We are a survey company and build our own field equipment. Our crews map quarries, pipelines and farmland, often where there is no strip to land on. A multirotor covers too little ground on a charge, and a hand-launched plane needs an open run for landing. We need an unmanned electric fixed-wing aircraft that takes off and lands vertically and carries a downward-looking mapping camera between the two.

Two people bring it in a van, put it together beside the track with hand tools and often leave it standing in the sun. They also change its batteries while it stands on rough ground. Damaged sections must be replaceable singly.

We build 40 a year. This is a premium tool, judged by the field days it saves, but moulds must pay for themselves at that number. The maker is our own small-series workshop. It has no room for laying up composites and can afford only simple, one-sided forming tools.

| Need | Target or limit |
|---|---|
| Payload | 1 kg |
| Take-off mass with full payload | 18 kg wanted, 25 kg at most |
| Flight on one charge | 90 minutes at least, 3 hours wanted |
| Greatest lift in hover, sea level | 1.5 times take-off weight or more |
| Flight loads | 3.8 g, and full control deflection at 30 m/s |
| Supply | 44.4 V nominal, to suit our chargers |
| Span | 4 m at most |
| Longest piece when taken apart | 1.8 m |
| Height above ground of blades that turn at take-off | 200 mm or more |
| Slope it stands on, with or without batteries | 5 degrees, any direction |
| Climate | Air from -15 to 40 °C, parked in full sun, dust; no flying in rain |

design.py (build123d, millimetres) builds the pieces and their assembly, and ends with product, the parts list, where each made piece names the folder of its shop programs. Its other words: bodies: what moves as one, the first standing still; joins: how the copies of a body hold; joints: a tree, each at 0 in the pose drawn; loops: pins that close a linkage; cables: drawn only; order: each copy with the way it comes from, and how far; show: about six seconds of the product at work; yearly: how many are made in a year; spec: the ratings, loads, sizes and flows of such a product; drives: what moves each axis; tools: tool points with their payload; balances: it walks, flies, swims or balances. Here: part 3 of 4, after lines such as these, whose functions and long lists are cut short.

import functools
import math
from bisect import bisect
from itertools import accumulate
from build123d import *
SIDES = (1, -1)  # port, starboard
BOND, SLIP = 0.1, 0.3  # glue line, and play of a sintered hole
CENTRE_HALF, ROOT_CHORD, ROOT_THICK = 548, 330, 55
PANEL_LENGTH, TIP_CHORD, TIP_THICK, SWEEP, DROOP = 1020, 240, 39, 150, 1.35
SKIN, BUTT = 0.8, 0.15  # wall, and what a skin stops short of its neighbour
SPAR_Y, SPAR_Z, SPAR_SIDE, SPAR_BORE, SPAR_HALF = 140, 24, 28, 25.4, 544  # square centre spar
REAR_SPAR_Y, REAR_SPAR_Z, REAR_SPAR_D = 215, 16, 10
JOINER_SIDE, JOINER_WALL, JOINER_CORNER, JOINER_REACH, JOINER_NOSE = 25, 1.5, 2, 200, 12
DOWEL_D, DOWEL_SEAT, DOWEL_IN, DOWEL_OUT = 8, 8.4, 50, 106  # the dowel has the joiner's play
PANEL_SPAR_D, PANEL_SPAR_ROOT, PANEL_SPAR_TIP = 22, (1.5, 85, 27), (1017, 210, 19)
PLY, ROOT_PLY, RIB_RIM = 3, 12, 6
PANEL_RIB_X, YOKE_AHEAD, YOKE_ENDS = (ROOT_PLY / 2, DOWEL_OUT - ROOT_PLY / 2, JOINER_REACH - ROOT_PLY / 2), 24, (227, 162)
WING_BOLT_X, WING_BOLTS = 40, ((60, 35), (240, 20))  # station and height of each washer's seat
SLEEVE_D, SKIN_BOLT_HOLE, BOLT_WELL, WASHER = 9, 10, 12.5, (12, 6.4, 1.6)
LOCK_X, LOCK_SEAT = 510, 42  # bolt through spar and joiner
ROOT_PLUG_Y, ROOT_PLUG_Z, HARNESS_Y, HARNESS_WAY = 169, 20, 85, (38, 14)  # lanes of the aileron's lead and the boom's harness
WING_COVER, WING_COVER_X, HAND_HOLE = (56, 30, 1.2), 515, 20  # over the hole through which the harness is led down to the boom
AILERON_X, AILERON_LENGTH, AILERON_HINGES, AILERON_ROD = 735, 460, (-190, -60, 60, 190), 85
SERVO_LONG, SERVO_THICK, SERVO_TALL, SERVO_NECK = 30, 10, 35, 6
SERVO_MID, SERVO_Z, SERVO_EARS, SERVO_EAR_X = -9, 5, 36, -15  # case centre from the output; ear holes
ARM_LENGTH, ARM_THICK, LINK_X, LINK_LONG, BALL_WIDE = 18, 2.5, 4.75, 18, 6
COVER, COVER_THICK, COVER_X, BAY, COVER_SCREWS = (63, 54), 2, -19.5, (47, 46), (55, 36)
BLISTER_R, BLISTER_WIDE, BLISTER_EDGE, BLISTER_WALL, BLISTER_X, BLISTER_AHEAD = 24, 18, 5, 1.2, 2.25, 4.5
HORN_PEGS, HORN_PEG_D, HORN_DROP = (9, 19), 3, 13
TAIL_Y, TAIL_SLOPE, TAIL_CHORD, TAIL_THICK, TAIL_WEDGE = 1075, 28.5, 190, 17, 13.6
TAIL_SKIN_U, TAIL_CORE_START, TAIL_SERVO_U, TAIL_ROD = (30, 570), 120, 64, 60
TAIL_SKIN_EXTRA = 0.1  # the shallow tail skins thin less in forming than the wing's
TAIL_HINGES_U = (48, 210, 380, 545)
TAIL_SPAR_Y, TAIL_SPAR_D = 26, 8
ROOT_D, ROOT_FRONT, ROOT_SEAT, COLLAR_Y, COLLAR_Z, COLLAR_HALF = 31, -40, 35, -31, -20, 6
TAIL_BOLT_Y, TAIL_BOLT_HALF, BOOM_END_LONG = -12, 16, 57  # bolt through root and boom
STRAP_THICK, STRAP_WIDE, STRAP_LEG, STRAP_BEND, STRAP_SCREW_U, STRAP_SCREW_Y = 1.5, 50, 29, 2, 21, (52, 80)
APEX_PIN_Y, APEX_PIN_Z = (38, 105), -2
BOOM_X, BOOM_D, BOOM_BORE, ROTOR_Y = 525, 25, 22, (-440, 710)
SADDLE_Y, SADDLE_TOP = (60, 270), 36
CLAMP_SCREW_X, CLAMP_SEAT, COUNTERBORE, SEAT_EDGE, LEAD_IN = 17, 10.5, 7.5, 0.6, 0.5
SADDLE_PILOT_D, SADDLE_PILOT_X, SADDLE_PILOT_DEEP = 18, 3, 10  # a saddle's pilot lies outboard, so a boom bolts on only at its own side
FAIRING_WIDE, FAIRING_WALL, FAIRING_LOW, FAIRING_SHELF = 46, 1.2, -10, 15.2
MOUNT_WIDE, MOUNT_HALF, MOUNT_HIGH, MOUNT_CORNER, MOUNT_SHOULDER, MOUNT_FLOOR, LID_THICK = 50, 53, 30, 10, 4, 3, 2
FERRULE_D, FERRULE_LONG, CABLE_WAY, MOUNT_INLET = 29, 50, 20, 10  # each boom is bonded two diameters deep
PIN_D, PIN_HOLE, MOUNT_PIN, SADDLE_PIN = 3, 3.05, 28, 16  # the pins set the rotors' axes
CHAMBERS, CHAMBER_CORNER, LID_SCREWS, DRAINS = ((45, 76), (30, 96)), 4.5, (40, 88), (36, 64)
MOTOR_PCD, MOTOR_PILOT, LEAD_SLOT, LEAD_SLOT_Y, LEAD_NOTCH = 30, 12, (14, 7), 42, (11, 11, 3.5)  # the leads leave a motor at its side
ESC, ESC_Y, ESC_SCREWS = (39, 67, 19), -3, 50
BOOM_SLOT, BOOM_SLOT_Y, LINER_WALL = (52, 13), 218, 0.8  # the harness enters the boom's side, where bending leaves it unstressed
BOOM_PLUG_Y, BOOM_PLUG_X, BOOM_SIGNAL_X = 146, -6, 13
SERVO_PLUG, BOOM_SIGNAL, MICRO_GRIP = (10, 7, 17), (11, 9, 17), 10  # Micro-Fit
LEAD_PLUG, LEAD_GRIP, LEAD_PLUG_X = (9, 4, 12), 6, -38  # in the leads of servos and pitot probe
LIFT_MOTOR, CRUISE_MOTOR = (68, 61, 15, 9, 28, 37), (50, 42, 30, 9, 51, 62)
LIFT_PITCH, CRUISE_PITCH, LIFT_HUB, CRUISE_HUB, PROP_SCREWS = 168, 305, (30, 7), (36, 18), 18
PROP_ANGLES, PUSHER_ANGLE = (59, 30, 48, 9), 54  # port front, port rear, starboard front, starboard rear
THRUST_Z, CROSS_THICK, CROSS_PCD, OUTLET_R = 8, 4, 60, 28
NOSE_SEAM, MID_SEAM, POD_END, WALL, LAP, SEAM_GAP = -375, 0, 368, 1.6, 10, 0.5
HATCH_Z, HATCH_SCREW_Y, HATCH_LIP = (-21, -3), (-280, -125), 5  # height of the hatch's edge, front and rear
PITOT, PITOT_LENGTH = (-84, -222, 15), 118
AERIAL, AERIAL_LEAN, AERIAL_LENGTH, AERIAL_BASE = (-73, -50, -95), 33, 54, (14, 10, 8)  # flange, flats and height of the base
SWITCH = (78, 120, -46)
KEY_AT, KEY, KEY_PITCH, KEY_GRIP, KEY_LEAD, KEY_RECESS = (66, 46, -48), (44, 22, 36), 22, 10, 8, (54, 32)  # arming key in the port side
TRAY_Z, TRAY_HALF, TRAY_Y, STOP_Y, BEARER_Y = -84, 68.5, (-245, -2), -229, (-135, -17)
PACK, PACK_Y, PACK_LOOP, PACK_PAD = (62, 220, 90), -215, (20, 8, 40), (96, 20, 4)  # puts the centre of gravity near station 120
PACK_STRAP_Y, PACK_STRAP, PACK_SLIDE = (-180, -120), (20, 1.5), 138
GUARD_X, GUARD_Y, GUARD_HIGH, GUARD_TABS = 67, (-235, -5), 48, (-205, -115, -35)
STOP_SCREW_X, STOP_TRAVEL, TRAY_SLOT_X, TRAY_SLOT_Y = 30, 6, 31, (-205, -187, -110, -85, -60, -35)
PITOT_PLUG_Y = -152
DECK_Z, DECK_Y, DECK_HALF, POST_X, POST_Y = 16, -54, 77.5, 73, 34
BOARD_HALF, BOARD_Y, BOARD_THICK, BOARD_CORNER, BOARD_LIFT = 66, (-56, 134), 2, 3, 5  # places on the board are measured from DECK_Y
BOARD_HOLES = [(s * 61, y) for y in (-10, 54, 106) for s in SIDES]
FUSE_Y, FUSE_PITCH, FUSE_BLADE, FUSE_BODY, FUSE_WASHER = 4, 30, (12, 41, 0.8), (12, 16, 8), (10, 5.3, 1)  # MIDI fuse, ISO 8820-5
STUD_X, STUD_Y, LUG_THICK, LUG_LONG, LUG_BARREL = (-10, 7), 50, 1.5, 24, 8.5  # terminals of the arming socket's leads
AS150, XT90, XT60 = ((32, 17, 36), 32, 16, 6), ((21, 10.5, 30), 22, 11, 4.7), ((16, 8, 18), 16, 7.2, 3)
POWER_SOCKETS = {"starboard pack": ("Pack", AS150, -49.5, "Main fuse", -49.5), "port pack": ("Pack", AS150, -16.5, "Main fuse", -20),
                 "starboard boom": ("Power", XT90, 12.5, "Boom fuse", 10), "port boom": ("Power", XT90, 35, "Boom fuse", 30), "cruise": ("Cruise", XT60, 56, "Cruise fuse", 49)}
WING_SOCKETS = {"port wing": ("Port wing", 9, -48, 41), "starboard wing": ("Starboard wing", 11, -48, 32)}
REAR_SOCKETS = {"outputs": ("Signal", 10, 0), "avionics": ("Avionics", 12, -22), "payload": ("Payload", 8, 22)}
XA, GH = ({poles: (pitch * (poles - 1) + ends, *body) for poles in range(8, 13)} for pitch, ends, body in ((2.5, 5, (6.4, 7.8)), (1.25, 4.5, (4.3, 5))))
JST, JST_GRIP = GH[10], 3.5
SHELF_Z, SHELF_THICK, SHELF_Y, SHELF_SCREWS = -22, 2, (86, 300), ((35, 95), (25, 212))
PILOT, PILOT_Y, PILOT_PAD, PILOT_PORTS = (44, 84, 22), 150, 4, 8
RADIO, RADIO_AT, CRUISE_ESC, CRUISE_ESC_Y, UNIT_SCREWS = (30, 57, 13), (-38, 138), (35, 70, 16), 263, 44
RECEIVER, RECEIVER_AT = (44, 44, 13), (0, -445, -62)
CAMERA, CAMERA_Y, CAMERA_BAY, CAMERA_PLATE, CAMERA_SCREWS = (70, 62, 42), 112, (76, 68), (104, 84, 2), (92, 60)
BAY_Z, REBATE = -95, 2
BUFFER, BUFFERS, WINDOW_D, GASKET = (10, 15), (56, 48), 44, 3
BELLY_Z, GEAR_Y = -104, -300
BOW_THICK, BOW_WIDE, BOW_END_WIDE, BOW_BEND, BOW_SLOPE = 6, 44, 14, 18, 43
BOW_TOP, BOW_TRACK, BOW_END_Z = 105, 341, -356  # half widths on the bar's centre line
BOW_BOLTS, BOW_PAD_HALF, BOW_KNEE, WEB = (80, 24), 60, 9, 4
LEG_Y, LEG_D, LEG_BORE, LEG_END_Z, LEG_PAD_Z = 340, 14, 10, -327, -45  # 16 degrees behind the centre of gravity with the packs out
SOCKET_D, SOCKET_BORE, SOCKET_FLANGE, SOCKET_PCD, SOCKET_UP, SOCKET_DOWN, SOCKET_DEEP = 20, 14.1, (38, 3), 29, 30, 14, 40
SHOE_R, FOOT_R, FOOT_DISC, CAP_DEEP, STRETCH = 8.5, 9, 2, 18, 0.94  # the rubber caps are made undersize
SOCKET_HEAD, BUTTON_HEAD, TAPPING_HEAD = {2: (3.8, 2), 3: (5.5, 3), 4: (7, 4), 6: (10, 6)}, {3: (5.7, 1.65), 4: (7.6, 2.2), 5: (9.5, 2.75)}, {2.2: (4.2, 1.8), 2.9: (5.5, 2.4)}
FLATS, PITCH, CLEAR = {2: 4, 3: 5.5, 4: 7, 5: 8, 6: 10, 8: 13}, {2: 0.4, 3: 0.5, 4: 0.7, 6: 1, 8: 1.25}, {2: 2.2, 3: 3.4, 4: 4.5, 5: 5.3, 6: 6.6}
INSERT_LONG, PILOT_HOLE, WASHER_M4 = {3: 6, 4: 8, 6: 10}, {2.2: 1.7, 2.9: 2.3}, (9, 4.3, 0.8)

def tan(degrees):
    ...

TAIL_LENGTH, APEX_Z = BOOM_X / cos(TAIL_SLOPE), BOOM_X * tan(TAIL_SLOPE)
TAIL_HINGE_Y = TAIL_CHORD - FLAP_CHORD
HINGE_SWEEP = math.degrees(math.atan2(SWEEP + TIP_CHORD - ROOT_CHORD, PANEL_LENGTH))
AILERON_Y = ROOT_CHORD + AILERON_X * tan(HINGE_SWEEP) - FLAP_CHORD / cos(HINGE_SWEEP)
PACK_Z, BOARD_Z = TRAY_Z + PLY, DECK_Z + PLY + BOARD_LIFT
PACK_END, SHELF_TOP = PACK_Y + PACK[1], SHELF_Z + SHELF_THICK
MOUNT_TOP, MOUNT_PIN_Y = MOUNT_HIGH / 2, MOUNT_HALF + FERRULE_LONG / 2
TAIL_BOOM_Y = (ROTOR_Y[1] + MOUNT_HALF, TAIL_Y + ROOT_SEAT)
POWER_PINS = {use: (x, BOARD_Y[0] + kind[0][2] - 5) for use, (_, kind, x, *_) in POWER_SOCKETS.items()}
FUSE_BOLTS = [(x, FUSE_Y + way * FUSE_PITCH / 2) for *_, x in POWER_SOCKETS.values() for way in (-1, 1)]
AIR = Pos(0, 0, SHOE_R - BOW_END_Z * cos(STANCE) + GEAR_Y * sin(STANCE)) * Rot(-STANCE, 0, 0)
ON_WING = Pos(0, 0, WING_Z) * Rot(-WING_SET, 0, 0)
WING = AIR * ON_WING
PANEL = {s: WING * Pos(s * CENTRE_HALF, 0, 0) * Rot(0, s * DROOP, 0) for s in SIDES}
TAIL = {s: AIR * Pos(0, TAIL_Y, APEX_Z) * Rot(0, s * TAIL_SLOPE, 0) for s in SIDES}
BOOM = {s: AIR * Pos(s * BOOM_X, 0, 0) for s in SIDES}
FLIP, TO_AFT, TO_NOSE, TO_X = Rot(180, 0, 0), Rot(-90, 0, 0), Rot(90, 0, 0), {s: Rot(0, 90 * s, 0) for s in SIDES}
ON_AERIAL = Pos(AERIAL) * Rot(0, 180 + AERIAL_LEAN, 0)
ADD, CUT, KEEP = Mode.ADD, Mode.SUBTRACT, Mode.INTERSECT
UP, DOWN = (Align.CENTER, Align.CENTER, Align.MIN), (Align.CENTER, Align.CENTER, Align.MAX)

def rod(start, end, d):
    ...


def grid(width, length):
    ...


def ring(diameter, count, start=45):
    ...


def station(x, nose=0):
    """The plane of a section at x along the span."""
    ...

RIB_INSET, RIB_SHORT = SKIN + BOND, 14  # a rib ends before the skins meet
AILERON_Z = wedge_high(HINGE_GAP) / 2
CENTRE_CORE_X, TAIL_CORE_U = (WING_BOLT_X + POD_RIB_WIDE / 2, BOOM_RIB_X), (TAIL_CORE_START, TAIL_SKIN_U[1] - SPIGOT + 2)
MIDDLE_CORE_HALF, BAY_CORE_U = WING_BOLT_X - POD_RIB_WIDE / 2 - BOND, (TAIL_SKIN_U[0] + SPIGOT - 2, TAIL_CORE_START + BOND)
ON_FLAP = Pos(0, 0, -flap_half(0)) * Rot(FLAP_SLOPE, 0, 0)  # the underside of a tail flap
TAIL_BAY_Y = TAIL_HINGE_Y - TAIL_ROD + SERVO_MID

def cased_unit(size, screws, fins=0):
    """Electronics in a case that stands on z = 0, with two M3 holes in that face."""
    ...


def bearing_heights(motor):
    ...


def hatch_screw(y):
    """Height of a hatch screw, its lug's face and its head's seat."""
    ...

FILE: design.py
def make_power_deck():
    """Its two arms reach aft under the board, on both sides of the arming socket's leads."""
    front, rear = -POST_Y - 6, BOARD_HOLES[-1][1] + 6
    side = [(DECK_HALF, front), (DECK_HALF, -front), (BOARD_HALF, -front), (BOARD_HALF, rear), (BOARD_HALF - 16, rear), (BOARD_HALF - 28, -front)]
    with BuildPart() as deck:
        with BuildSketch() as plan:
            Polygon(*side, *[(-x, y) for x, y in side[::-1]], align=None)
            fillet(plan.vertices(), 3)
            with Locations(*BOARD_HOLES, *grid(2 * POST_X, 2 * POST_Y)):
                Circle(CLEAR[3] / 2, mode=CUT)
        extrude(amount=PLY)
    return deck.part


def make_power_board():
    with BuildPart() as board:
        with BuildSketch():
            with Locations((0, sum(BOARD_Y) / 2)):
                RectangleRounded(2 * BOARD_HALF, BOARD_Y[1] - BOARD_Y[0], BOARD_CORNER)
            with Locations(*FUSE_BOLTS, *[(x, STUD_Y) for x in STUD_X]):
                Circle(CLEAR[5] / 2, mode=CUT)
            with Locations(BOARD_HOLES):
                Circle(1.6, mode=CUT)
            for use, (_, (_, _, pitch, pin), *_) in POWER_SOCKETS.items():
                with Locations(POWER_PINS[use]), GridLocations(pitch, 0, 2, 1):
                    Circle(pin / 2, mode=CUT)
        extrude(amount=BOARD_THICK)
    return board.part


def make_cable_lug():
    with BuildPart() as lug:
        with BuildSketch():
            Circle(FUSE_BLADE[0] / 2)
            Rectangle(6, LUG_LONG / 2, align=(Align.CENTER, Align.MIN))
            Circle(CLEAR[5] / 2, mode=CUT)
        extrude(amount=LUG_THICK)
        add(rod((0, 9, LUG_BARREL / 2 + SLIP), (0, LUG_LONG, LUG_BARREL / 2 + SLIP), LUG_BARREL))
    return lug.part


def make_fuse():
    with BuildPart() as fuse:
        with BuildSketch():
            RectangleRounded(*FUSE_BLADE[:2], 2)
            with GridLocations(0, FUSE_PITCH, 1, 2):
                Circle(CLEAR[5] / 2, mode=CUT)
        extrude(amount=FUSE_BLADE[2])
        Box(*FUSE_BODY, align=UP)
    return fuse.part


def keyed_outline(size, wall):
    with BuildSketch() as outline:
        Rectangle(size[0] - 2 * wall, size[1] - 2 * wall)
        chamfer(outline.vertices().group_by(Axis.X)[-1], size[1] / 4 - wall / 2)
    return outline.sketch


def make_socket(size):
    with BuildPart() as socket:
        extrude(keyed_outline(size, 0), size[2])
        extrude(Plane.XY.offset(size[2]) * keyed_outline(size, size[1] / 9), -0.65 * size[2], mode=CUT)
    return socket.part


def make_plug(size, grip):
    """Its shoulder lies on z = 0, on the socket's mouth."""
    with BuildPart() as plug:
        extrude(keyed_outline(size, 0), grip)
        extrude(keyed_outline(size, size[1] / 9 - 0.015), -0.6 * size[2])  # grips by friction
    return plug.part


def make_arming_plug():
    with BuildPart() as plug:
        add(make_plug(KEY, KEY_GRIP))
        with BuildSketch(Plane.XY.offset(KEY_GRIP)), Locations((KEY_PITCH / 2, 0)):
            Circle(KEY_LEAD / 2)
        revolve(axis=Axis((0, 0, KEY_GRIP), (0, -1, 0)), revolution_arc=180)
    return plug.part


def shelf_holes():
    units = [(x, y + way * UNIT_SCREWS / 2) for x, y in (RADIO_AT, (0, CRUISE_ESC_Y)) for way in (-1, 1)]
    return units, [(s * x, y) for x, y in SHELF_SCREWS for s in SIDES]


def make_avionics_shelf():  # spreads the heat of radio and cruise controller into the cooling air
    with BuildPart() as shelf:
        with BuildSketch() as plan:
            side = [(55, SHELF_Y[0]), (55, 172), (22, SHELF_Y[1])]
            Polygon(*side, *[(-x, y) for x, y in side[::-1]], align=None)
            fillet(plan.vertices(), 6)
            with Locations(sum(shelf_holes(), [])):
                Circle(CLEAR[3] / 2, mode=CUT)
            with Locations((38, 140)):
                SlotOverall(56, 18, rotation=90, mode=CUT)  # way for the camera's and the switch's leads
        extrude(amount=SHELF_THICK)
    return shelf.part


def pilot_port(k):
    return Pos(0, (k - (PILOT_PORTS - 1) / 2) * 9.5, PILOT[2])


def make_autopilot():
    with BuildPart() as pilot:
        with BuildSketch():
            RectangleRounded(*PILOT[:2], 4)
        extrude(amount=PILOT[2])
        chamfer(pilot.edges().group_by(Axis.Z)[-1], 1.5)
        for k in range(PILOT_PORTS):
            extrude(pilot_port(k) * keyed_outline(JST, JST[1] / 9), -0.65 * JST[2], mode=CUT)
    return pilot.part


def make_radio():
    return cased_unit(RADIO, UNIT_SCREWS)


def make_satellite_receiver():
    with BuildPart() as receiver:
        with BuildSketch():
            RectangleRounded(*RECEIVER[:2], 10)
        extrude(amount=RECEIVER[2])
        fillet(receiver.edges().group_by(Axis.Z)[-1], 4)
    return receiver.part


def make_pitot_probe():
    with BuildPart() as probe:
        with BuildSketch(Plane.XZ):
            Polygon((0, 0), (3, 0), (3, 40), (2.5, 44), (2.5, PITOT_LENGTH - 5), (1.2, PITOT_LENGTH), (0.7, PITOT_LENGTH), (0.7, 20), (0, 20), align=None)
        revolve(axis=Axis.Z)
    return probe.part

def make_aerial_base():
    """Its flange lies on z = 0; the M6 stud passes the wall."""
    flange, flats, high = AERIAL_BASE
    with BuildPart() as base:
        with BuildSketch():
            RegularPolygon(flats / 2, 6, major_radius=False)
        extrude(amount=high)
        Cylinder(flange / 2, 2, align=UP)
        Cylinder(3, 11, align=DOWN)
    return base.part


def make_aerial():
    with BuildPart() as aerial:
        with BuildSketch(Plane.XZ):
            Polygon((0, AERIAL_BASE[2]), (4.5, AERIAL_BASE[2]), (4.5, 14), (3.8, 18), (3.2, AERIAL_LENGTH - 2), (2, AERIAL_LENGTH), (0, AERIAL_LENGTH), align=None)
        revolve(axis=Axis.Z)
    return aerial.part


def make_safety_switch():
    with BuildPart() as switch:
        with BuildSketch(Plane.XZ):
            Polygon((0, -20), (6, -20), (6, 0), (7.5, 0), (7, 1.5), (4.5, 1.5), (4.5, 2.5), (0, 2.5), align=None)
        revolve(axis=Axis.Z)
    return switch.part


def make_camera():
    """The front of its body lies on z = 0, the lens below it."""
    with BuildPart() as camera:
        with BuildSketch():
            RectangleRounded(*CAMERA[:2], 5)
        extrude(amount=CAMERA[2])
        Cylinder(WINDOW_D / 2 + 2, BUFFER[1] - 5, align=DOWN)
        with Locations((0, 0, 5 - BUFFER[1])):
            Cone(WINDOW_D / 2 - 2, WINDOW_D / 2 - 8, 4, align=UP, mode=CUT)
        with Locations(grid(*BUFFERS)):
            Hole(1.5, 7)
    return camera.part


def make_camera_plate():
    with BuildPart() as plate:
        with BuildSketch():
            RectangleRounded(*CAMERA_PLATE[:2], 8)
            Circle(WINDOW_D / 2, mode=CUT)
            with Locations(*grid(*CAMERA_SCREWS), *grid(*BUFFERS)):
                Circle(CLEAR[3] / 2, mode=CUT)
        extrude(amount=CAMERA_PLATE[2])
    return plate.part


def make_camera_gasket():  # keeps dust off the lens; squeezed by a third in its rebate, inside the screws
    with BuildPart() as gasket:
        with BuildSketch():
            RectangleRounded(*(side + 2 * GASKET for side in CAMERA_BAY), 5 + GASKET)
            RectangleRounded(*CAMERA_BAY, 5, mode=CUT)
        extrude(amount=GASKET)
    return gasket.part


def make_camera_window():
    with BuildPart() as pane:
        Cylinder(WINDOW_D / 2 + 5, 2, align=UP)
    return pane.part


def make_camera_buffer():
    with BuildPart() as buffer:
        Cylinder(BUFFER[0] / 2, BUFFER[1], align=UP)
        Hole(1.5, 6)
        with Locations((0, 0, BUFFER[1])):
            Cylinder(1.5, 6, align=UP)
    return buffer.part


# ---------------------------------------------------------------- standard fasteners

def screw(d, length, head, key):
    """The head's outline is given from its rim inward; key is the width of its hexagon socket."""
    with BuildPart() as part:
        with BuildSketch(Plane.XZ):
            Polygon((0, -length), (0.38 * d, -length), (d / 2, 0.12 * d - length), (d / 2, 0), *head, (0, head[-1][1]), align=None)
        revolve(axis=Axis.Z)
        with BuildSketch(Plane.XY.offset(head[-1][1])):
            RegularPolygon(key / 2, 6, major_radius=False)
        extrude(amount=-0.55 * head[-1][1], mode=CUT)
    return part.part


def make_socket_screw(d, length):  # ISO 4762
    across, high = SOCKET_HEAD[d]
    return screw(d, length, [(across / 2, 0), (across / 2, 0.9 * high), (0.45 * across, high)], {2: 1.5, 3: 2.5, 4: 3, 6: 5}[d])


def make_button_screw(d, length):  # ISO 7380
    across, high = BUTTON_HEAD[d]
    return screw(d, length, [(across / 2, 0), (across / 2, 0.15 * high), (0.45 * across, 0.4 * high), (0.22 * across, high)], {3: 2, 4: 2.5, 5: 3}[d])


def make_tapping_screw(d, length):
    across, high = TAPPING_HEAD[d]
    with BuildPart() as part:
        with BuildSketch(Plane.XZ):
            Polygon((0, -length), (0.1 * d, -length), (d / 2, 0.8 * d - length), (d / 2, 0), (across / 2, 0), (across / 2, 0.58 * high), (across / 3, high), (0, high), align=None)
        revolve(axis=Axis.Z)
        with Locations((0, 0, high)), PolarLocations(0, 2, angular_range=180):
            Box(0.55 * across, 0.12 * across, high, mode=CUT)
    return part.part


def make_nut(d, high, collar=0, flats=None):  # ISO 4032; with a collar, ISO 10511
    with BuildPart() as nut:
        with BuildSketch():
            RegularPolygon((flats or FLATS[d]) / 2, 6, major_radius=False)
        extrude(amount=high)
        if collar:
            with Locations((0, 0, high)):
                Cone(0.47 * FLATS[d], 0.4 * FLATS[d], collar, align=UP)
        Hole(d / 2)
    return nut.part


def make_insert(d):
    with BuildPart() as insert:
        Cylinder((d + 1) / 2, INSERT_LONG[d], align=DOWN)
        Hole(d / 2)
    return insert.part


def make_pin(d, length, align=UP):
    with BuildPart() as pin:
        Cylinder(d / 2, length, align=align)
        chamfer(pin.edges().filter_by(GeomType.CIRCLE), d / 10)
    return pin.part


# ---------------------------------------------------------------- where each copy goes, what holds it, and the order

# Screws and nuts without a nylon ring go in with medium thread locker, which is not listed as a join
AT, JOINS, BODIES, JOINTS, LOOPS, DRIVES, BAYS = {}, [], {"airframe": []}, [], [], [], {}
CENTRED = (Align.CENTER,) * 3
PANEL_SPAR_LENGTH = round((Vector(PANEL_SPAR_TIP) - Vector(PANEL_SPAR_ROOT)).length)
TAIL_SPAR_LENGTH = TAIL_SKIN_U[1] - TAIL_SKIN_U[0] + 16
ROD_SHORT = 20
HAND = {1: "Left", -1: "Right"}
ON_BOARD = AIR * Pos(0, DECK_Y, BOARD_Z + BOARD_THICK)
ON_KEY = AIR * Pos(KEY_AT) * TO_X[1]
ON_PILOT = AIR * Pos(0, PILOT_Y, SHELF_TOP + PILOT_PAD)
ON_GUARD = AIR * Pos(-GUARD_X - (PLY + LEAD_PLUG[1]) / 2, PITOT_PLUG_Y, PACK_Z + GUARD_HIGH - LEAD_PLUG[2]) * Rot(0, 0, 90)
THRUST = AIR * Pos(0, POD_END, THRUST_Z) * TO_AFT


def point(frame, *at):
    return [round(v, 3) for v in (frame * Pos(*at)).position]


def way(frame, *along):
    return [round(v, 5) for v in (frame * Pos(*along)).position - frame.position]


def copy(piece, place, body=None, **joins):
    """Notes one more copy of a piece, the body that it moves with and its joins (glue=other copies, and so on)."""
    AT.setdefault(piece, []).append(place)
    name = f"{piece}-{len(AT[piece])}"
    if body:
        BODIES.setdefault(body, []).append(name)
    for how, others in joins.items():
        JOINS.extend([name, other, how] for other in ([others] if isinstance(others, str) else others))
    return name


def step(steps, names, frame, *moves):
    """The moves lead from the place outward, along the frame's axes."""
    entry = {"put": [names] if isinstance(names, str) else names}
    if len(moves) == 1:
        entry.update({"from": way(frame, Vector(moves[0]).normalized()), "travel": round(Vector(moves[0]).length)})
    elif moves:
        entry["path"] = [way(frame, move) for move in moves]
    steps.append(entry)


def put(steps, piece, place, *moves, body=None, **joins):
    name = copy(piece, place, body, **joins)
    step(steps, name, place, *moves)
    return name


def fasten(steps, piece, places, travel=40, body=None, **joins):
    """Screws, nuts and inserts go in side by side along their own axis."""
    step(steps, [copy(piece, place, body, **joins) for place in places], places[0], (0, 0, travel))


def put_group(steps, name, inner, frame, *moves):
    steps.append({"group": name, "steps": inner})
    step(steps, "@" + name, frame, *moves)


def hinge(name, place, axis, on="airframe", limit=None):
    JOINTS.append({"name": name, "type": "hinge", "on": on, "moves": name, "at": point(place, 0, 0, 0), "axis": way(place, *axis), **({"range": [-limit, limit]} if limit else {})})


def fit_motor(steps, kind, name, place, spun, motor, rating):
    """The bought motor goes in whole; its bell turns on two ball bearings."""
    base, bell = copy(f"{kind} motor base", place), copy(f"{kind} motor bell", spun, name)
    stator, magnets = copy(f"{kind} motor stator", place), copy(f"{kind} motor ring", spun, name)
    bearings = [copy(f"{kind} motor bearing", place * Pos(0, 0, z)) for z in bearing_heights(motor)]
    step(steps, [base, stator, *bearings, bell, magnets], place, (0, 0, 30))
    hinge(name, place, (0, 0, 1))
    DRIVES.append({"joint": name, "by": [stator, magnets], "rated": rating[0], "peak": rating[1], "speed": rating[2] * 6})


def fit_control(steps, name, at, hand, reach, spar, surface_piece, surface_place, hinge_places, horn_place, rod_piece, throw):
    """Servo, surface and linkage. at lies on the underside below the hinge line, in the plane of the arm; the servo lies toward -hand * x."""
    turn = Rot(0, 0, 90 - 90 * hand)
    bay, axle = at * Pos(0, SERVO_MID - reach, 0) * turn, at * Pos(0, -reach, SERVO_Z)
    servo, pushrod = f"{name} servo", f"{name} rod"
    unit = []
    cover = put(unit, "Servo cover", bay)
    case, arm = copy("Servo case", axle * Rot(0, 90 - 90 * hand, 0)), copy("Servo arm", axle * turn, servo)
    step(unit, [case, arm], bay, (0, 0, 35))
    fasten(unit, "Servo screw", [bay * Pos(SERVO_EAR_X + 2, y, SERVO_Z) * TO_X[1] for y in (-SERVO_EARS / 2, SERVO_EARS / 2)])
    BAYS[name] = bay
    inline = bay * Pos(0, 0, SERVO_THICK + LEAD_PLUG[1] / 2) * Location(station(LEAD_PLUG_X))
    plug = put(unit, "Lead plug", inline * Pos(0, 0, LEAD_PLUG[2]), (0, 20, 0), glue=case)  # comes out with the cover
    put(unit, "Lead socket", inline, (0, 0, -20), press=plug)
    put_group(steps, f"{name} servo unit", unit, bay, (0, 0, -40))
    fasten(steps, "Servo screw", [bay * Pos(COVER_X + x, y, -COVER_THICK) * FLIP for x, y in grid(*COVER_SCREWS)])

    hung = []
    flap = put(hung, surface_piece, surface_place, body=name)
    for place in hinge_places:
        step(hung, [copy("Hinge fork", place, glue=spar), copy("Hinge eye", place, name, glue=flap)], place, (0, -20, 0))
    put(hung, "Control horn", horn_place, (0, 0, -15), body=name, glue=flap)
    put_group(steps, f"{name} with hinges", hung, at, (0, 80, 0))

    pins = [Vector(point(place, hand * LINK_X, 0, -drop)) for place, drop in ((axle, ARM_LENGTH), (horn_place, HORN_DROP))]
    across, along = Vector(way(at, hand, 0, 0)), (pins[1] - pins[0]).normalized()
    eyes = [Location(Plane(pin, x_dir=across, z_dir=across.cross(along * k))) for pin, k in zip(pins, (1, -1))]
    link = []
    put(link, rod_piece, Location(Plane((pins[0] + pins[1]) / 2, z_dir=along)), body=pushrod)
    for eye, body in zip(eyes, (servo, name)):
        put(link, "Nut M3", eye * Pos(0, LINK_LONG + 2.4, 0) * TO_NOSE, (0, 0, 20), body=pushrod)  # locks the link
        step(link, [copy("Ball link", eye, pushrod), copy("Link ball", eye, body)], eye, (0, -20, 0))
    put_group(steps, f"{name} pushrod", link, at, (0, 0, -30))
    for eye, body in zip(eyes, (servo, name)):
        fasten(steps, "Link screw", [eye * Pos(ARM_THICK / 2 + BALL_WIDE - LINK_X, 0, 0) * TO_X[1]], 15, body)
        fasten(steps, "Link nut", [eye * Pos(-ARM_THICK / 2 - LINK_X, 0, 0) * TO_X[-1]], 10, body)
    put(steps, "Servo blister", axle * Pos(hand * BLISTER_X, 0, 0), (0, 0, -30), glue=cover)

    hinge(servo, axle, (1, 0, 0), limit=throw)
    hinge(pushrod, Location(Plane(pins[0], z_dir=way(at, 1, 0, 0))), (0, 0, 1), on=servo)
    hinge(name, hinge_places[1], (1, 0, 0))
    LOOPS.append({"between": [pushrod, name], "at": list(pins[1]), "axis": way(at, 1, 0, 0)})
    DRIVES.append({"joint": servo, "by": [case, arm], "rated": 0.35, "peak": 1.05, "speed": 400})


def fit_skins(steps, name, frame, lower_piece, lower_place, upper_piece, upper_place, bay, bones):
    """The lower skin, with its servo frame, and then the upper one close over the bonded skeleton."""
    under = []
    lower = put(under, lower_piece, lower_place, glue=bones)
    put(under, "Servo frame", bay * Pos(0, 0, SKIN), (0, 0, 30), glue=lower)
    put_group(steps, f"{name} underside", under, frame, (0, 0, -60))
    put(steps, upper_piece, upper_place, (0, 0, 60), glue=[*bones, lower])  # the bead of adhesive behind the nose seam is not drawn


def board_sockets():
    """Name, size and grip of each of the board's sockets, with the place of its mouth."""
    sockets = {use: (name, size, grip, ON_BOARD * Pos(x, BOARD_Y[0], size[1] / 2) * TO_NOSE) for use, (name, (size, grip, *_), x, *_) in POWER_SOCKETS.items()}
    sockets |= {use: (name, XA[poles], JST_GRIP, ON_BOARD * Pos(x, y, XA[poles][2])) for use, (name, poles, x, y) in WING_SOCKETS.items()}
    return sockets | {use: (name, GH[poles], JST_GRIP, ON_BOARD * Pos(x, BOARD_Y[1], GH[poles][1] / 2) * TO_AFT) for use, (name, poles, x) in REAR_SOCKETS.items()}


BOARD_SOCKETS, SOLDERED = board_sockets(), {}


def plug_in(steps, uses):
    for use in uses:
        name, size, _, mouth = BOARD_SOCKETS[use]
        put(steps, f"{name} plug", mouth, (0, 0, size[2]), press=SOLDERED[use])


def fit_power_unit():
    steps, copper = [], []
    put(steps, "Power deck", AIR * Pos(0, DECK_Y, DECK_Z))
    fasten(steps, "Board screw", [AIR * Pos(x, DECK_Y + y, DECK_Z) * FLIP for x, y in BOARD_HOLES])
    fasten(steps, "Board spacer", [AIR * Pos(x, DECK_Y + y, DECK_Z + PLY) for x, y in BOARD_HOLES])
    board = put(copper, "Power board", ON_BOARD * Pos(0, 0, -BOARD_THICK))
    for use, (name, size, _, mouth) in BOARD_SOCKETS.items():
        SOLDERED[use] = copy(f"{name} socket", mouth * Pos(0, 0, -size[2]), solder=board)
        step(copper, SOLDERED[use], ON_BOARD, (0, 0, 30))
    bolts, studs = [ON_BOARD * Pos(x, y, 0) for x, y in FUSE_BOLTS], [ON_BOARD * Pos(x, STUD_Y, 0) for x in STUD_X]
    under = Pos(0, 0, -BOARD_THICK) * Rot(0, 180, 0)
    fasten(copper, "Cable lug", [place * under for place in studs])
    fasten(copper, "Fuse screw", [*(place * under for place in bolts), *(place * under * Pos(0, 0, LUG_THICK) for place in studs)])
    for *_, fuse, x in POWER_SOCKETS.values():
        put(copper, fuse, ON_BOARD * Pos(x, FUSE_Y, 0), (0, 0, 30))
    for piece, z in (("Fuse washer", 0), ("Lock nut M5", FUSE_WASHER[2])):
        fasten(copper, piece, [*(place * Pos(0, 0, FUSE_BLADE[2] + z) for place in bolts), *(place * Pos(0, 0, z) for place in studs)])
    put_group(steps, "distribution", copper, AIR, (0, 0, 30))
    fasten(steps, "Lock nut M3", [ON_BOARD * Pos(x, y, 0) for x, y in BOARD_HOLES])
    return steps


def fit_pod():
    steps = []
    mid = put(steps, "Mid body", AIR)
    fasten(steps, "Insert M6", [WING * Pos(s * WING_BOLT_X, y, 0) for y, _ in WING_BOLTS for s in SIDES], press=mid)
    fasten(steps, "Insert M4", [THRUST * Pos(x, y, 0) for x, y in ring(CROSS_PCD, 4)], press=mid)
    camera_screws = [AIR * Pos(x, CAMERA_Y + y, BAY_Z) * FLIP for x, y in grid(*CAMERA_SCREWS)]
    leg_screws = [AIR * Pos(x, LEG_Y + y, LEG_PAD_Z) * FLIP for x, y in ring(SOCKET_PCD, 4)]
    fasten(steps, "Insert M3", camera_screws + leg_screws, press=mid)
    put(steps, "Safety switch", AIR * Pos(SWITCH) * TO_X[1], (0, 0, 30))
    put(steps, "Switch nut", AIR * Pos(SWITCH) * Pos(-7, 0, 0) * TO_X[-1], (0, 0, 71), (70, 0, 0))
    put(steps, "Arming socket", ON_KEY * Pos(0, 0, -KEY[2]), (0, 0, 70), glue=mid)
    put(steps, "Pack pad", AIR * Pos(0, PACK_END + PACK_PAD[2], PACK_Z + 1 + PACK_PAD[1] / 2) * TO_NOSE, (0, 0, 40), glue=mid)

    tub = []
    fore = put(tub, "Fore body", AIR, glue=mid)
    bow_bolts = [AIR * Pos(x, GEAR_Y + y, BELLY_Z) * FLIP for x, y in grid(*BOW_BOLTS)]
    fasten(tub, "Insert M6", bow_bolts, press=fore)
    fasten(tub, "Insert M4", [AIR * Pos(s * STOP_SCREW_X, STOP_Y, TRAY_Z) for s in SIDES], 120, press=fore)
    for s in SIDES:
        fasten(tub, "Insert M3", [AIR * Pos(s * hatch_screw(y)[1], y, hatch_screw(y)[0]) * TO_X[s] for y in HATCH_SCREW_Y], press=fore)
    step(tub, [copy(piece, AIR * ON_AERIAL) for piece in ("Aerial base", "Aerial")], AIR * ON_AERIAL, (0, 0, 30))
    put(tub, "Aerial nut", AIR * ON_AERIAL * Pos(0, 0, -5.5) * FLIP, (0, 0, 160))
    put_group(steps, "tub", tub, AIR, (0, -40, 0))

    front = []
    nose = put(front, "Nose", AIR, glue=fore)
    pad = put(front, "Receiver pad", AIR * Pos(RECEIVER_AT), (0, 120, 0), glue=nose)
    put(front, "Satellite receiver", AIR * Pos(RECEIVER_AT) * Pos(0, 0, 2), (0, 120, 0), glue=pad)
    put_group(steps, "nose cone", front, AIR, (0, -40, 0))

    put(steps, "Landing bow", AIR * Pos(0, GEAR_Y, BELLY_Z), (0, 0, -30))
    fasten(steps, "Washer M6", [place * Pos(0, 0, BOW_THICK) for place in bow_bolts])
    fasten(steps, "Bow bolt", [place * Pos(0, 0, BOW_THICK + WASHER[2]) for place in bow_bolts])
    fasten(steps, "Bow shoe", [AIR * Pos(s * BOW_TRACK, GEAR_Y, BOW_END_Z) for s in SIDES], -30, press="Landing bow-1")
    strut = []
    socket = put(strut, "Leg socket", AIR * Pos(0, LEG_Y, LEG_PAD_Z))
    leg = put(strut, "Rear leg", AIR * Pos(0, LEG_Y, LEG_END_Z + FOOT_DISC), (0, 0, -60), glue=socket)
    disc = put(strut, "Foot disc", AIR * Pos(0, LEG_Y, LEG_END_Z), (0, 0, -30), glue=leg)
    put(strut, "Leg foot", AIR * Pos(0, LEG_Y, LEG_END_Z), (0, 0, -30), press=[leg, disc])
    put_group(steps, "rear strut", strut, AIR, (0, 0, -60))
    fasten(steps, "Button screw M3x8", [place * Pos(0, 0, SOCKET_FLANGE[1]) for place in leg_screws])

    payload, under = [], AIR * Pos(0, CAMERA_Y, BAY_Z)
    put(payload, "Camera", under * Pos(0, 0, BUFFER[1]))
    fasten(payload, "Camera buffer", [under * Pos(x, y, 0) for x, y in grid(*BUFFERS)], -30)
    pane = []
    plate = put(pane, "Camera plate", under * Pos(0, 0, -CAMERA_PLATE[2]))
    put(pane, "Camera window", under, (0, 0, 20), glue=plate)
    put(pane, "Camera gasket", under, (0, 0, 20), glue=plate)
    put_group(payload, "belly plate", pane, under, (0, 0, -30))
    fasten(payload, "Button screw M3x6", [under * Pos(x, y, -CAMERA_PLATE[2]) * FLIP for x, y in grid(*BUFFERS)])
    put_group(steps, "payload", payload, AIR, (0, 0, -90))
    fasten(steps, "Button screw M3x8", [place * Pos(0, 0, CAMERA_PLATE[2]) for place in camera_screws])

    tray = put(steps, "Battery tray", AIR * Pos(0, 0, TRAY_Z), (0, -5, 0), (0, 0, 10), (0, -60, 0), (0, 0, 180), glue=fore)
    for s in SIDES:
        step(steps, copy("Cable guard", AIR * Pos(s * GUARD_X, 0, PACK_Z) * Location(Plane.YZ), glue=tray), AIR, (0, 0, 5), (-s * 10, 0, 0), (0, -45, 0), (0, 0, 170))
    put(steps, "Lead socket", ON_GUARD, (0, 0, 120), glue="Cable guard-2")

    avionics, top = [], AIR * Pos(0, 0, SHELF_TOP)
    shelf = put(avionics, "Avionics shelf", AIR * Pos(0, 0, SHELF_Z))
    pad = put(avionics, "Autopilot pad", top * Pos(0, PILOT_Y, 0), (0, 0, 20), glue=shelf)
    pilot = put(avionics, "Autopilot", ON_PILOT, (0, 0, 20), glue=pad)
    put(avionics, "Radio", top * Pos(*RADIO_AT, 0), (0, 0, 40))
    put(avionics, "Cruise controller", top * Pos(0, CRUISE_ESC_Y, 0), (0, 0, 40))
    fasten(avionics, "Button screw M3x6", [AIR * Pos(x, y, SHELF_Z) * FLIP for x, y in shelf_holes()[0]])
    put_group(steps, "avionics", avionics, AIR, (0, 0, 2), (0, -320, 0), (0, 0, 200))  # through the hatch, as when it is changed
    fasten(steps, "Shelf screw", [top * Pos(x, y, 0) for x, y in shelf_holes()[1]], 100)
    fasten(steps, "Signal plug", [ON_PILOT * pilot_port(k) for k in range(PILOT_PORTS)], 70, press=pilot)

    put_group(steps, "power unit", fit_power_unit(), AIR, (0, 0, 0.5), (0, -100, 0), (0, 0, 100))
    fasten(steps, "Shelf screw", [AIR * Pos(x, DECK_Y + y, DECK_Z + PLY) for x, y in grid(2 * POST_X, 2 * POST_Y)], 80)
    plug_in(steps, REAR_SOCKETS)

    cruise, base = [], THRUST * Pos(0, 0, CROSS_THICK)
    put(cruise, "Cross plate", THRUST)
    fit_motor(cruise, "Cruise", "pusher", base, base * Rot(0, 0, -PUSHER_ANGLE), CRUISE_MOTOR, (0.9, 2.3, 6500))  # 0.060 N m an ampere, 40 A at most
    fasten(cruise, "Cruise motor screw", [THRUST * Pos(x, y, 0) * FLIP for x, y in ring(MOTOR_PCD, 4)])
    put_group(steps, "cruise drive", cruise, THRUST, (0, 0, 30))
    fasten(steps, "Cross plate screw", [base * Pos(x, y, 0) for x, y in ring(CROSS_PCD, 4)], 110)
    return steps


ROOT_SOCKETS, TAIL_SOCKETS, LIFT_BOOMS, TAIL_BOOMS = {}, {}, {}, {}


def root_mouth(s):
    return PANEL[s] * Pos(0, ROOT_PLUG_Y, ROOT_PLUG_Z) * TO_X[s]


def tail_mouth(s):
    return BOOM[s] * Pos(0, TAIL_BOOM_Y[1], 0) * TO_AFT


def saddle_place(s, end):
    return BOOM[s] * Pos(0, SADDLE_Y[end], 0) * Rot(0, 0, 90 - 90 * s)


def fit_centre_wing():
    steps = []
    spar = put(steps, "Centre spar", WING * Pos(0, SPAR_Y, SPAR_Z))
    ribs = []
    for s in SIDES:
        ribs.append(put(steps, "Pod rib", WING * Pos(s * WING_BOLT_X, 0, 0), (s * CENTRE_HALF, 0, 0), glue=spar))
    rear = put(steps, "Rear spar", WING * Pos(-SPAR_HALF, REAR_SPAR_Y, REAR_SPAR_Z) * TO_X[1], (0, 0, 2 * CENTRE_HALF), glue=ribs)
    for s in SIDES:
        end = []
        rib = put(end, f"{HAND[s]} boom rib", WING, glue=[spar, rear])
        fasten(end, "Insert M4", [BOOM[s] * Pos(k * CLAMP_SCREW_X, y, SADDLE_TOP) * FLIP for y in SADDLE_Y for k in SIDES], press=rib)
        fasten(end, "Insert M4", [WING * Pos(s * LOCK_X, SPAR_Y, RIB_INSET) * FLIP], press=rib)
        ROOT_SOCKETS[s] = put(end, "Servo socket", root_mouth(s) * Pos(0, 0, -SERVO_PLUG[2]), (0, 0, 30), glue=rib)
        put_group(steps, f"{HAND[s].lower()} wing end", end, WING, (s * 70, 0, 0))
        ribs.append(rib)
    ribs += [put(steps, "Centre core", WING * Pos(s * sum(CENTRE_CORE_X) / 2, 0, 0), (0, 0, 70), glue=spar) for s in SIDES]
    ribs.append(put(steps, "Middle core", WING, (0, 0, 70), glue=[spar, *ribs[:2]]))
    lower = put(steps, "Centre lower skin", WING, (0, 0, -60), glue=ribs)
    upper = put(steps, "Centre upper skin", WING, (0, 0, 70), glue=[*ribs, lower])
    fasten(steps, "Wing cover", [WING * Pos(s * WING_COVER_X, 0, 0) for s in SIDES], glue=upper)
    for s in SIDES:
        put(steps, "Boom saddle", saddle_place(s, 1), (0, 0, -30), glue=f"{HAND[s]} boom rib-1")
    return steps


def fit_outer_wing(s):
    """Joiner and dowel are bonded while they sit in the centre wing, which sets the panel's angle; the core stations the yokes and holds the twist."""
    steps, frame, side = [], PANEL[s], HAND[s]
    root, tip = (Vector(s * x, y, z) for x, y, z in (PANEL_SPAR_ROOT, PANEL_SPAR_TIP))
    along = (tip - root).normalized()
    spar = put(steps, "Outer spar", frame * Location(Plane(tip, z_dir=-along)))
    ribs = []
    for k, x in enumerate(PANEL_RIB_X, 1):
        ribs.append(copy(f"Wing rib {k}", frame * Location(station(s * x)), glue=spar))
        step(steps, ribs[-1], frame, along * (PANEL_LENGTH + 30 - x))
    end = copy(f"{side} wing tip", frame, glue=spar)
    step(steps, end, frame, along * 30)
    middle = WING * Pos(s * CENTRE_HALF, SPAR_Y, SPAR_Z) * Rot(0, 0, 90 - 90 * s)
    joiner = put(steps, "Wing joiner", middle, (-JOINER_REACH - 10, 0, 0), glue=ribs)
    put(steps, "Joiner sleeve", middle * Pos(LOCK_X - CENTRE_HALF, 0, JOINER_WALL - JOINER_SIDE / 2), (-JOINER_REACH, 0, 0), glue=joiner)
    put(steps, "Joiner nose", middle * Pos(-JOINER_REACH, 0, 0) * TO_X[-1], (0, 0, 30), glue=joiner)
    put(steps, "Wing dowel", WING * Pos(s * (CENTRE_HALF - DOWEL_IN), REAR_SPAR_Y, REAR_SPAR_Z) * TO_X[s], (0, 0, -DOWEL_OUT - 10), glue=ribs[:2])
    core = put(steps, f"{side} outer core", frame, (0, 0, 70), glue=[spar, *ribs, end])
    at = frame * Pos(s * AILERON_X, AILERON_Y, 0) * Rot(0, 0, s * HINGE_SWEEP)
    beam = put(steps, "Aileron spar", at, (0, 0, 40), glue=core)
    fit_skins(steps, f"{side.lower()} wing", frame, f"{side} lower skin", frame, f"{side} upper skin", frame, at * Pos(s * COVER_X, SERVO_MID - AILERON_ROD, 0), [*ribs, core, beam, end])
    fit_control(steps, f"{side.lower()} aileron", at, s, AILERON_ROD, beam, "Aileron", at, [at * Pos(x, 0, AILERON_Z) for x in AILERON_HINGES], at, "Aileron rod", 25)
    return steps


def fit_tail_half(s):
    steps, frame, side = [], TAIL[s], HAND[s]
    spar = put(steps, "Tail spar", frame * Pos(s * (TAIL_SKIN_U[0] - 8), TAIL_SPAR_Y, 0) * TO_X[s])
    core = put(steps, "Tail core", frame * Pos(s * sum(TAIL_CORE_U) / 2, 0, 0), (0, 0, 30), glue=spar)
    bay_core = put(steps, "Tail bay core", frame * Pos(s * sum(BAY_CORE_U) / 2, 0, 0), (0, 0, 30), glue=[spar, core])
    cap = put(steps, f"{side} apex cap", frame, (-s * 30, 0, 0), glue=[spar, bay_core])
    fasten(steps, "Insert M3", [frame * Pos(s * STRAP_SCREW_U, y, -TAIL_THICK / 2) * FLIP for y in STRAP_SCREW_Y], press=cap)
    root = put(steps, f"{side} tail root", frame, (s * 30, 0, 0), glue=[spar, core])
    line = frame * Pos(0, TAIL_HINGE_Y, 0)
    beam = put(steps, "Tail hinge spar", line * Rot(0, 90 - 90 * s, 0), (0, 80, 0), glue=[core, bay_core, cap])
    upper = frame * Pos(0 if s > 0 else -sum(TAIL_SKIN_U), 0, 0)
    bay = frame * Pos(s * (TAIL_SERVO_U - COVER_X), TAIL_BAY_Y, -TAIL_THICK / 2)
    fit_skins(steps, f"{side.lower()} tail", frame, f"{side} tail skin", frame, "Tail upper skin", upper, bay, [core, bay_core, cap, root, beam])
    arm = line * Pos(s * TAIL_SERVO_U, 0, 0)
    fit_control(steps, f"{side.lower()} tail flap", arm * Pos(0, 0, -TAIL_THICK / 2 - TAIL_SKIN_EXTRA), -s, TAIL_ROD, beam, f"{side} tail flap", line,
                [line * Pos(s * u, 0, 0) for u in TAIL_HINGES_U], arm * ON_FLAP, "Tail rod", 30)
    return steps


def fit_tail():
    steps, apex = [], AIR * Pos(0, TAIL_Y, APEX_Z)
    put_group(steps, "left tail half", fit_tail_half(1), apex)
    fasten(steps, "Apex pin", [apex * Pos(0, y, APEX_PIN_Z) * TO_X[-1] for y in APEX_PIN_Y], 20, glue="Left apex cap-1")
    put_group(steps, "right tail half", fit_tail_half(-1), apex, (-30, 0, 0))
    put(steps, "Apex strap", apex * Pos(0, sum(STRAP_SCREW_Y) / 2, 0), (0, 0, -60))
    for s in SIDES:
        fasten(steps, "Button screw M3x6", [TAIL[s] * Pos(s * STRAP_SCREW_U, y, -TAIL_THICK / 2 - STRAP_THICK) * FLIP for y in STRAP_SCREW_Y], 15)
    return steps


def mount_place(s, end):
    """The lift boom enters each mount from its own -y."""
    return BOOM[s] * Pos(0, ROTOR_Y[end], 0) * Rot(0, 0, 180 * (1 - end))


def rotor(s, end):
    """Name and place of a lift rotor, on the motor's mounting face."""
    return f"{HAND[s].lower()} {('front', 'rear')[end]} rotor", BOOM[s] * Pos(0, ROTOR_Y[end], -MOUNT_TOP) * Rot(0, 0, PROP_ANGLES[1 - s + end]) * FLIP

def fit_lift_boom(s):
    """Mounts, front saddle and tail boom are bonded, and each is pinned to the tube."""
    steps, frame = [], BOOM[s]
    boom = LIFT_BOOMS[s] = put(steps, "Lift boom", frame)
    put(steps, "Boom liner", frame * Pos(0, BOOM_SLOT_Y, 0), (20, 0, 0), glue=boom)
    for end, piece in enumerate(("Front mount", "Rear mount")):
        place, (name, spun), unit, top = mount_place(s, end), rotor(s, end), [], []
        mount = put(unit, piece, place, glue=boom)
        fit_motor(unit, "Lift", name, place * Pos(0, 0, -MOUNT_TOP) * FLIP, spun, LIFT_MOTOR, (1.4, 2.6, 6600))  # 0.046 N m an ampere at full load, 57 A at most in the phases
        fasten(unit, "Lift motor screw", [place * Pos(x, y, MOUNT_FLOOR - MOUNT_TOP) for x, y in ring(MOTOR_PCD, 4)])
        lid = place * Pos(0, 0, MOUNT_TOP)
        put(top, "Mount lid", lid)
        put(top, "Lift controller", lid * Pos(0, ESC_Y, 0) * FLIP, (0, 0, 20))
        fasten(top, "Button screw M3x6", [lid * Pos(0, ESC_Y + k * ESC_SCREWS / 2, LID_THICK) for k in SIDES])
        put_group(unit, f"{name} controller", top, place, (0, 0, 30))
        fasten(unit, "Button screw M3x8", [lid * Pos(x, y, LID_THICK) for x, y in grid(*LID_SCREWS)])
        put_group(steps, f"{name} drive", unit, place, (0, FERRULE_LONG + 10, 0))
        put(steps, "Mount pin", place * Pos(0, -MOUNT_PIN_Y, 0) * TO_X[1], (0, 0, 40), glue=mount)
    aft = []
    tube = TAIL_BOOMS[s] = put(aft, "Tail boom", frame, glue=mount)
    plug = put(aft, "Boom end", tail_mouth(s), (0, 0, BOOM_END_LONG + 10), glue=tube)
    TAIL_SOCKETS[s] = put(aft, "Servo socket", tail_mouth(s) * Pos(0, 0, -SERVO_PLUG[2]), (0, 0, 30), glue=plug)
    put_group(steps, f"{HAND[s].lower()} tail boom", aft, frame, (0, FERRULE_LONG + 10, 0))
    put(steps, "Mount pin", place * Pos(0, MOUNT_PIN_Y, 0) * TO_X[1], (0, 0, 40), glue=mount)
    saddle = put(steps, "Boom saddle", saddle_place(s, 0), (0, 0, 30), glue=boom)
    put(steps, "Saddle pin", saddle_place(s, 0) * Pos(0, 0, SADDLE_TOP - SADDLE_PILOT_DEEP - SADDLE_PIN / 2 - LEAD_IN), (0, 0, 40), glue=saddle)
    fairing = put(steps, "Boom fairing", frame, (0, 0, 60), glue=boom)
    for name, size, x in (("Boom", XT90[0], BOOM_PLUG_X), ("Boom signal", BOOM_SIGNAL, BOOM_SIGNAL_X)):  # the sockets hang from the wing on slack leads
        mouth = frame * Pos(x, BOOM_PLUG_Y, FAIRING_SHELF + size[1] / 2) * TO_AFT
        plug = put(steps, f"{name} plug", mouth, (0, -40, 0), glue=fairing)
        put(steps, f"{name} socket", mouth * Pos(0, 0, -size[2]), (0, 0, -25), (0, -40, 0), press=plug)
    return steps


def fit_aircraft():
    """Ten field pieces: pod, hatch, centre wing, two each of outer wings, booms and tail halves, and the legs. Packs before booms and wings before tail keep it on its feet."""
    steps = fit_pod()
    put_group(steps, "centre wing", fit_centre_wing(), WING, (0, 0, 80))
    for end, (y, seat) in zip(("Front", "Rear"), WING_BOLTS):
        for piece, z in ((f"{end} bolt sleeve", 0), ("Washer M6", seat), (f"{end} wing bolt", seat + WASHER[2])):
            fasten(steps, piece, [WING * Pos(s * WING_BOLT_X, y, z) for s in SIDES], 80)
    packs = [put(steps, "Battery pack", AIR * Pos(s * PACK[0] / 2, PACK_Y + PACK[1] / 2, PACK_Z), (0, -PACK_SLIDE, 0), (0, 0, 180)) for s in SIDES]
    put(steps, "Pack stop", AIR * Pos(0, STOP_Y, PACK_Z), (0, -10, 0), (0, 0, 180))
    fasten(steps, "Stop screw", [AIR * Pos(s * STOP_SCREW_X, STOP_Y, PACK_Z + 4) for s in SIDES], 180)
    for y in PACK_STRAP_Y:  # closed by hook and loop
        steps.append({"put": [copy("Pack strap", AIR * Pos(0, y, PACK_Z), tie=[*packs, "Battery tray-1"])], "in_place": "threaded"})

    for s in SIDES:
        put_group(steps, f"{HAND[s].lower()} lift boom", fit_lift_boom(s), AIR, (0, 0, -70))
        for y in SADDLE_Y:
            under = BOOM[s] * Pos(0, y, 0) * FLIP
            put(steps, "Clamp cap", under, (0, 0, 30), clamp=LIFT_BOOMS[s])
            fasten(steps, "Saddle bolt", [under * Pos(k * CLAMP_SCREW_X, 0, CLAMP_SEAT) for k in SIDES], 70)
    for s in SIDES:  # a servo's plug hangs on a slack lead, and is mated before wing or tail is pushed home
        put(steps, "Servo plug", root_mouth(s), (0, 0, 20), press=ROOT_SOCKETS[s])
        put_group(steps, f"{HAND[s].lower()} outer wing", fit_outer_wing(s), WING, (s * (JOINER_REACH + JOINER_NOSE + 20), 0, 0))
        put(steps, "Joiner bolt", WING * Pos(s * LOCK_X, SPAR_Y, LOCK_SEAT), (0, 0, 70))
        put(steps, "Servo plug", tail_mouth(s), (0, 0, 20), press=TAIL_SOCKETS[s])
    put_group(steps, "tail", fit_tail(), AIR, (0, 110, 0))
    for s in SIDES:
        for screw_piece, y, z, half in (("Tail bolt", TAIL_BOLT_Y, 0, TAIL_BOLT_HALF), ("Cap screw", COLLAR_Y, COLLAR_Z, COLLAR_HALF)):
            for piece, k in ((screw_piece, s), ("Collar nut", -s)):
                seat = BOOM[s] * Pos(k * half, TAIL_Y + y, z) * TO_X[k]
                put(steps, "Washer M4", seat, (0, 0, 20))
                put(steps, piece, seat * Pos(0, 0, WASHER_M4[2]), (0, 0, 50))
        JOINS.append([f"{HAND[s]} tail root-1", TAIL_BOOMS[s], "clamp"])

    plug_in(steps, [*WING_SOCKETS, *reversed(POWER_SOCKETS)])
    put(steps, "Lead plug", ON_GUARD * Pos(0, 0, LEAD_PLUG[2]), (0, 0, 120), press="Lead socket-1")  # frees the hatch from the harness
    canopy = []
    hatch = put(canopy, "Hatch", AIR)
    put(canopy, "Pitot probe", AIR * Pos(PITOT) * TO_NOSE, (0, 0, 60), glue=hatch)
    put_group(steps, "canopy", canopy, AIR, (0, 0, 120))
    for s in SIDES:
        fasten(steps, "Hatch screw", [AIR * Pos(s * hatch_screw(y)[2], y, hatch_screw(y)[0]) * TO_X[s] for y in HATCH_SCREW_Y])

    for s in SIDES:  # the propellers go on last; diagonal ones turn the same way
        for end in (0, 1):
            name, spun = rotor(s, end)
            seat = spun * Pos(0, 0, LIFT_MOTOR[5])
            put(steps, "Clockwise propeller" if (s > 0) != end else "Anticlockwise propeller", seat, (0, 0, 30), body=name)
            put(steps, "Propeller plate", seat * Pos(0, 0, LIFT_HUB[1]), (0, 0, 30), body=name)
            fasten(steps, "Propeller screw", [seat * Pos(k * PROP_SCREWS / 2, 0, LIFT_HUB[1] + LID_THICK) for k in SIDES], 30, name)
    seat = THRUST * Pos(0, 0, CROSS_THICK + CRUISE_MOTOR[5]) * Rot(0, 0, -PUSHER_ANGLE)
    for piece, z in (("Pusher propeller", 0), ("Pusher washer", CRUISE_HUB[1]), ("Pusher nut", CRUISE_HUB[1] + 2)):
        put(steps, piece, seat * Pos(0, 0, z), (0, 0, 50), body="pusher")
    put(steps, "Arming plug", ON_KEY, (0, 0, 50), press="Arming socket-1")  # until now no drive is live
    return steps


ORDER = fit_aircraft()


# ---------------------------------------------------------------- harness, all
# Ties to ribs and guards, slack at the plugs, sleeves on splices and lugs, and bullet plugs at the controllers are not drawn

def lead(d, finish, *legs, shift=Vector(), bend=4):
    """A cable along corner points, each leg a frame and its points, bent to so many diameters' radius where the straights allow."""
    corners = [Vector(point(frame, *at)) for frame, *points in legs for at in points]
    ways = [(b - a).normalized() for a, b in zip(corners, corners[1:])]
    ends = [shift - w * shift.dot(w) for w in (ways[0], ways[-1])]
    corners = [corners[0] + ends[0], *(corner + shift for corner in corners[1:-1]), corners[-1] + ends[1]]
    halves = [0, *(tan(p.get_angle(q) / 2) for p, q in zip(ways, ways[1:])), 0]
    room = [(b - a).length / max(p + q, 1e-6) for a, b, p, q in zip(corners, corners[1:], halves, halves[1:])]
    through = [(corners[0], ways[0])]
    for k in range(1, len(corners) - 1):
        back = min(room[k - 1], room[k], bend * d / max(halves[k], 0.5)) * halves[k]
        through += [(corners[k] - ways[k - 1] * back, ways[k - 1]), (corners[k] + ways[k] * back, ways[k])]
    through.append((corners[-1], ways[-1]))
    apart = [through[0], *(b for a, b in zip(through, through[1:]) if (b[0] - a[0]).length > 0.05)]
    return {"d": d, "finish": finish, "through": [["airframe", [round(v, 2) for v in p], [round(v, 4) for v in w]] for p, w in apart]}


RED, BLACK, SIGNAL = "red rubber", "black rubber", "grey rubber"
BOARD_TOP, PORT_TOP, PACK_TOP = BOARD_Z + BOARD_THICK, SHELF_TOP + PILOT_PAD + PILOT[2] + JST_GRIP, PACK_Z + PACK[2]
POLES, OVER_PINS = ((-1, RED), (1, BLACK)), 5  # in a boom the controllers' leads lie above the cross pins


def servo_lead(*legs):
    """Return, supply and pulse, side by side."""
    return [lead(1.3, colour, *legs, shift=Vector(1, 1, 1) * 0.92 * k) for k, colour in ((-1, BLACK), (0, RED), (1, "orange rubber"))]


def to_servo(name, *legs):
    """The extension up to its socket on the servo's back, and the servo's own lead round to its plug."""
    bay, end, z = BAYS[name], -SERVO_NECK - SERVO_TALL, SERVO_THICK + LEAD_PLUG[1] / 2
    tail = LEAD_PLUG_X + LEAD_PLUG[2] + LEAD_GRIP
    return [*servo_lead(*legs, (bay, (end - 7, 0, z), (LEAD_PLUG_X, 0, z))),
            *servo_lead((bay, (end, 0, 7.5), (end - 8, 0, 7.5), (end - 8, 11, z), (tail + 8, 11, z), (tail + 8, 0, z), (tail, 0, z)))]


def plug_end(use, across=0):
    """Where a lead leaves one of the board's plugs, in the airframe's axes."""
    *_, grip, mouth = BOARD_SOCKETS[use]
    return point(AIR.inverse() * mouth, across, 0, grip)


def port(k, x, high):
    """The last two corners of a lead that drops into a port of the autopilot."""
    y = PILOT_Y + pilot_port(k).position.Y
    return (x, y, high), (x, y, PORT_TOP)


def to_boom(s, x, into_wing):
    """Through the leading edge, along the centre core's lane, and down into the fairing; what goes furthest lies on top."""
    lane = ROOT_PLUG_Z + s * x / 2
    drop = ON_WING * Pos(0, HARNESS_Y, lane)
    return (WING, (into_wing, 8, 10), (into_wing, HARNESS_Y, lane)), (BOOM[s], (x, drop.position.Y, drop.position.Z)), drop.position.Y
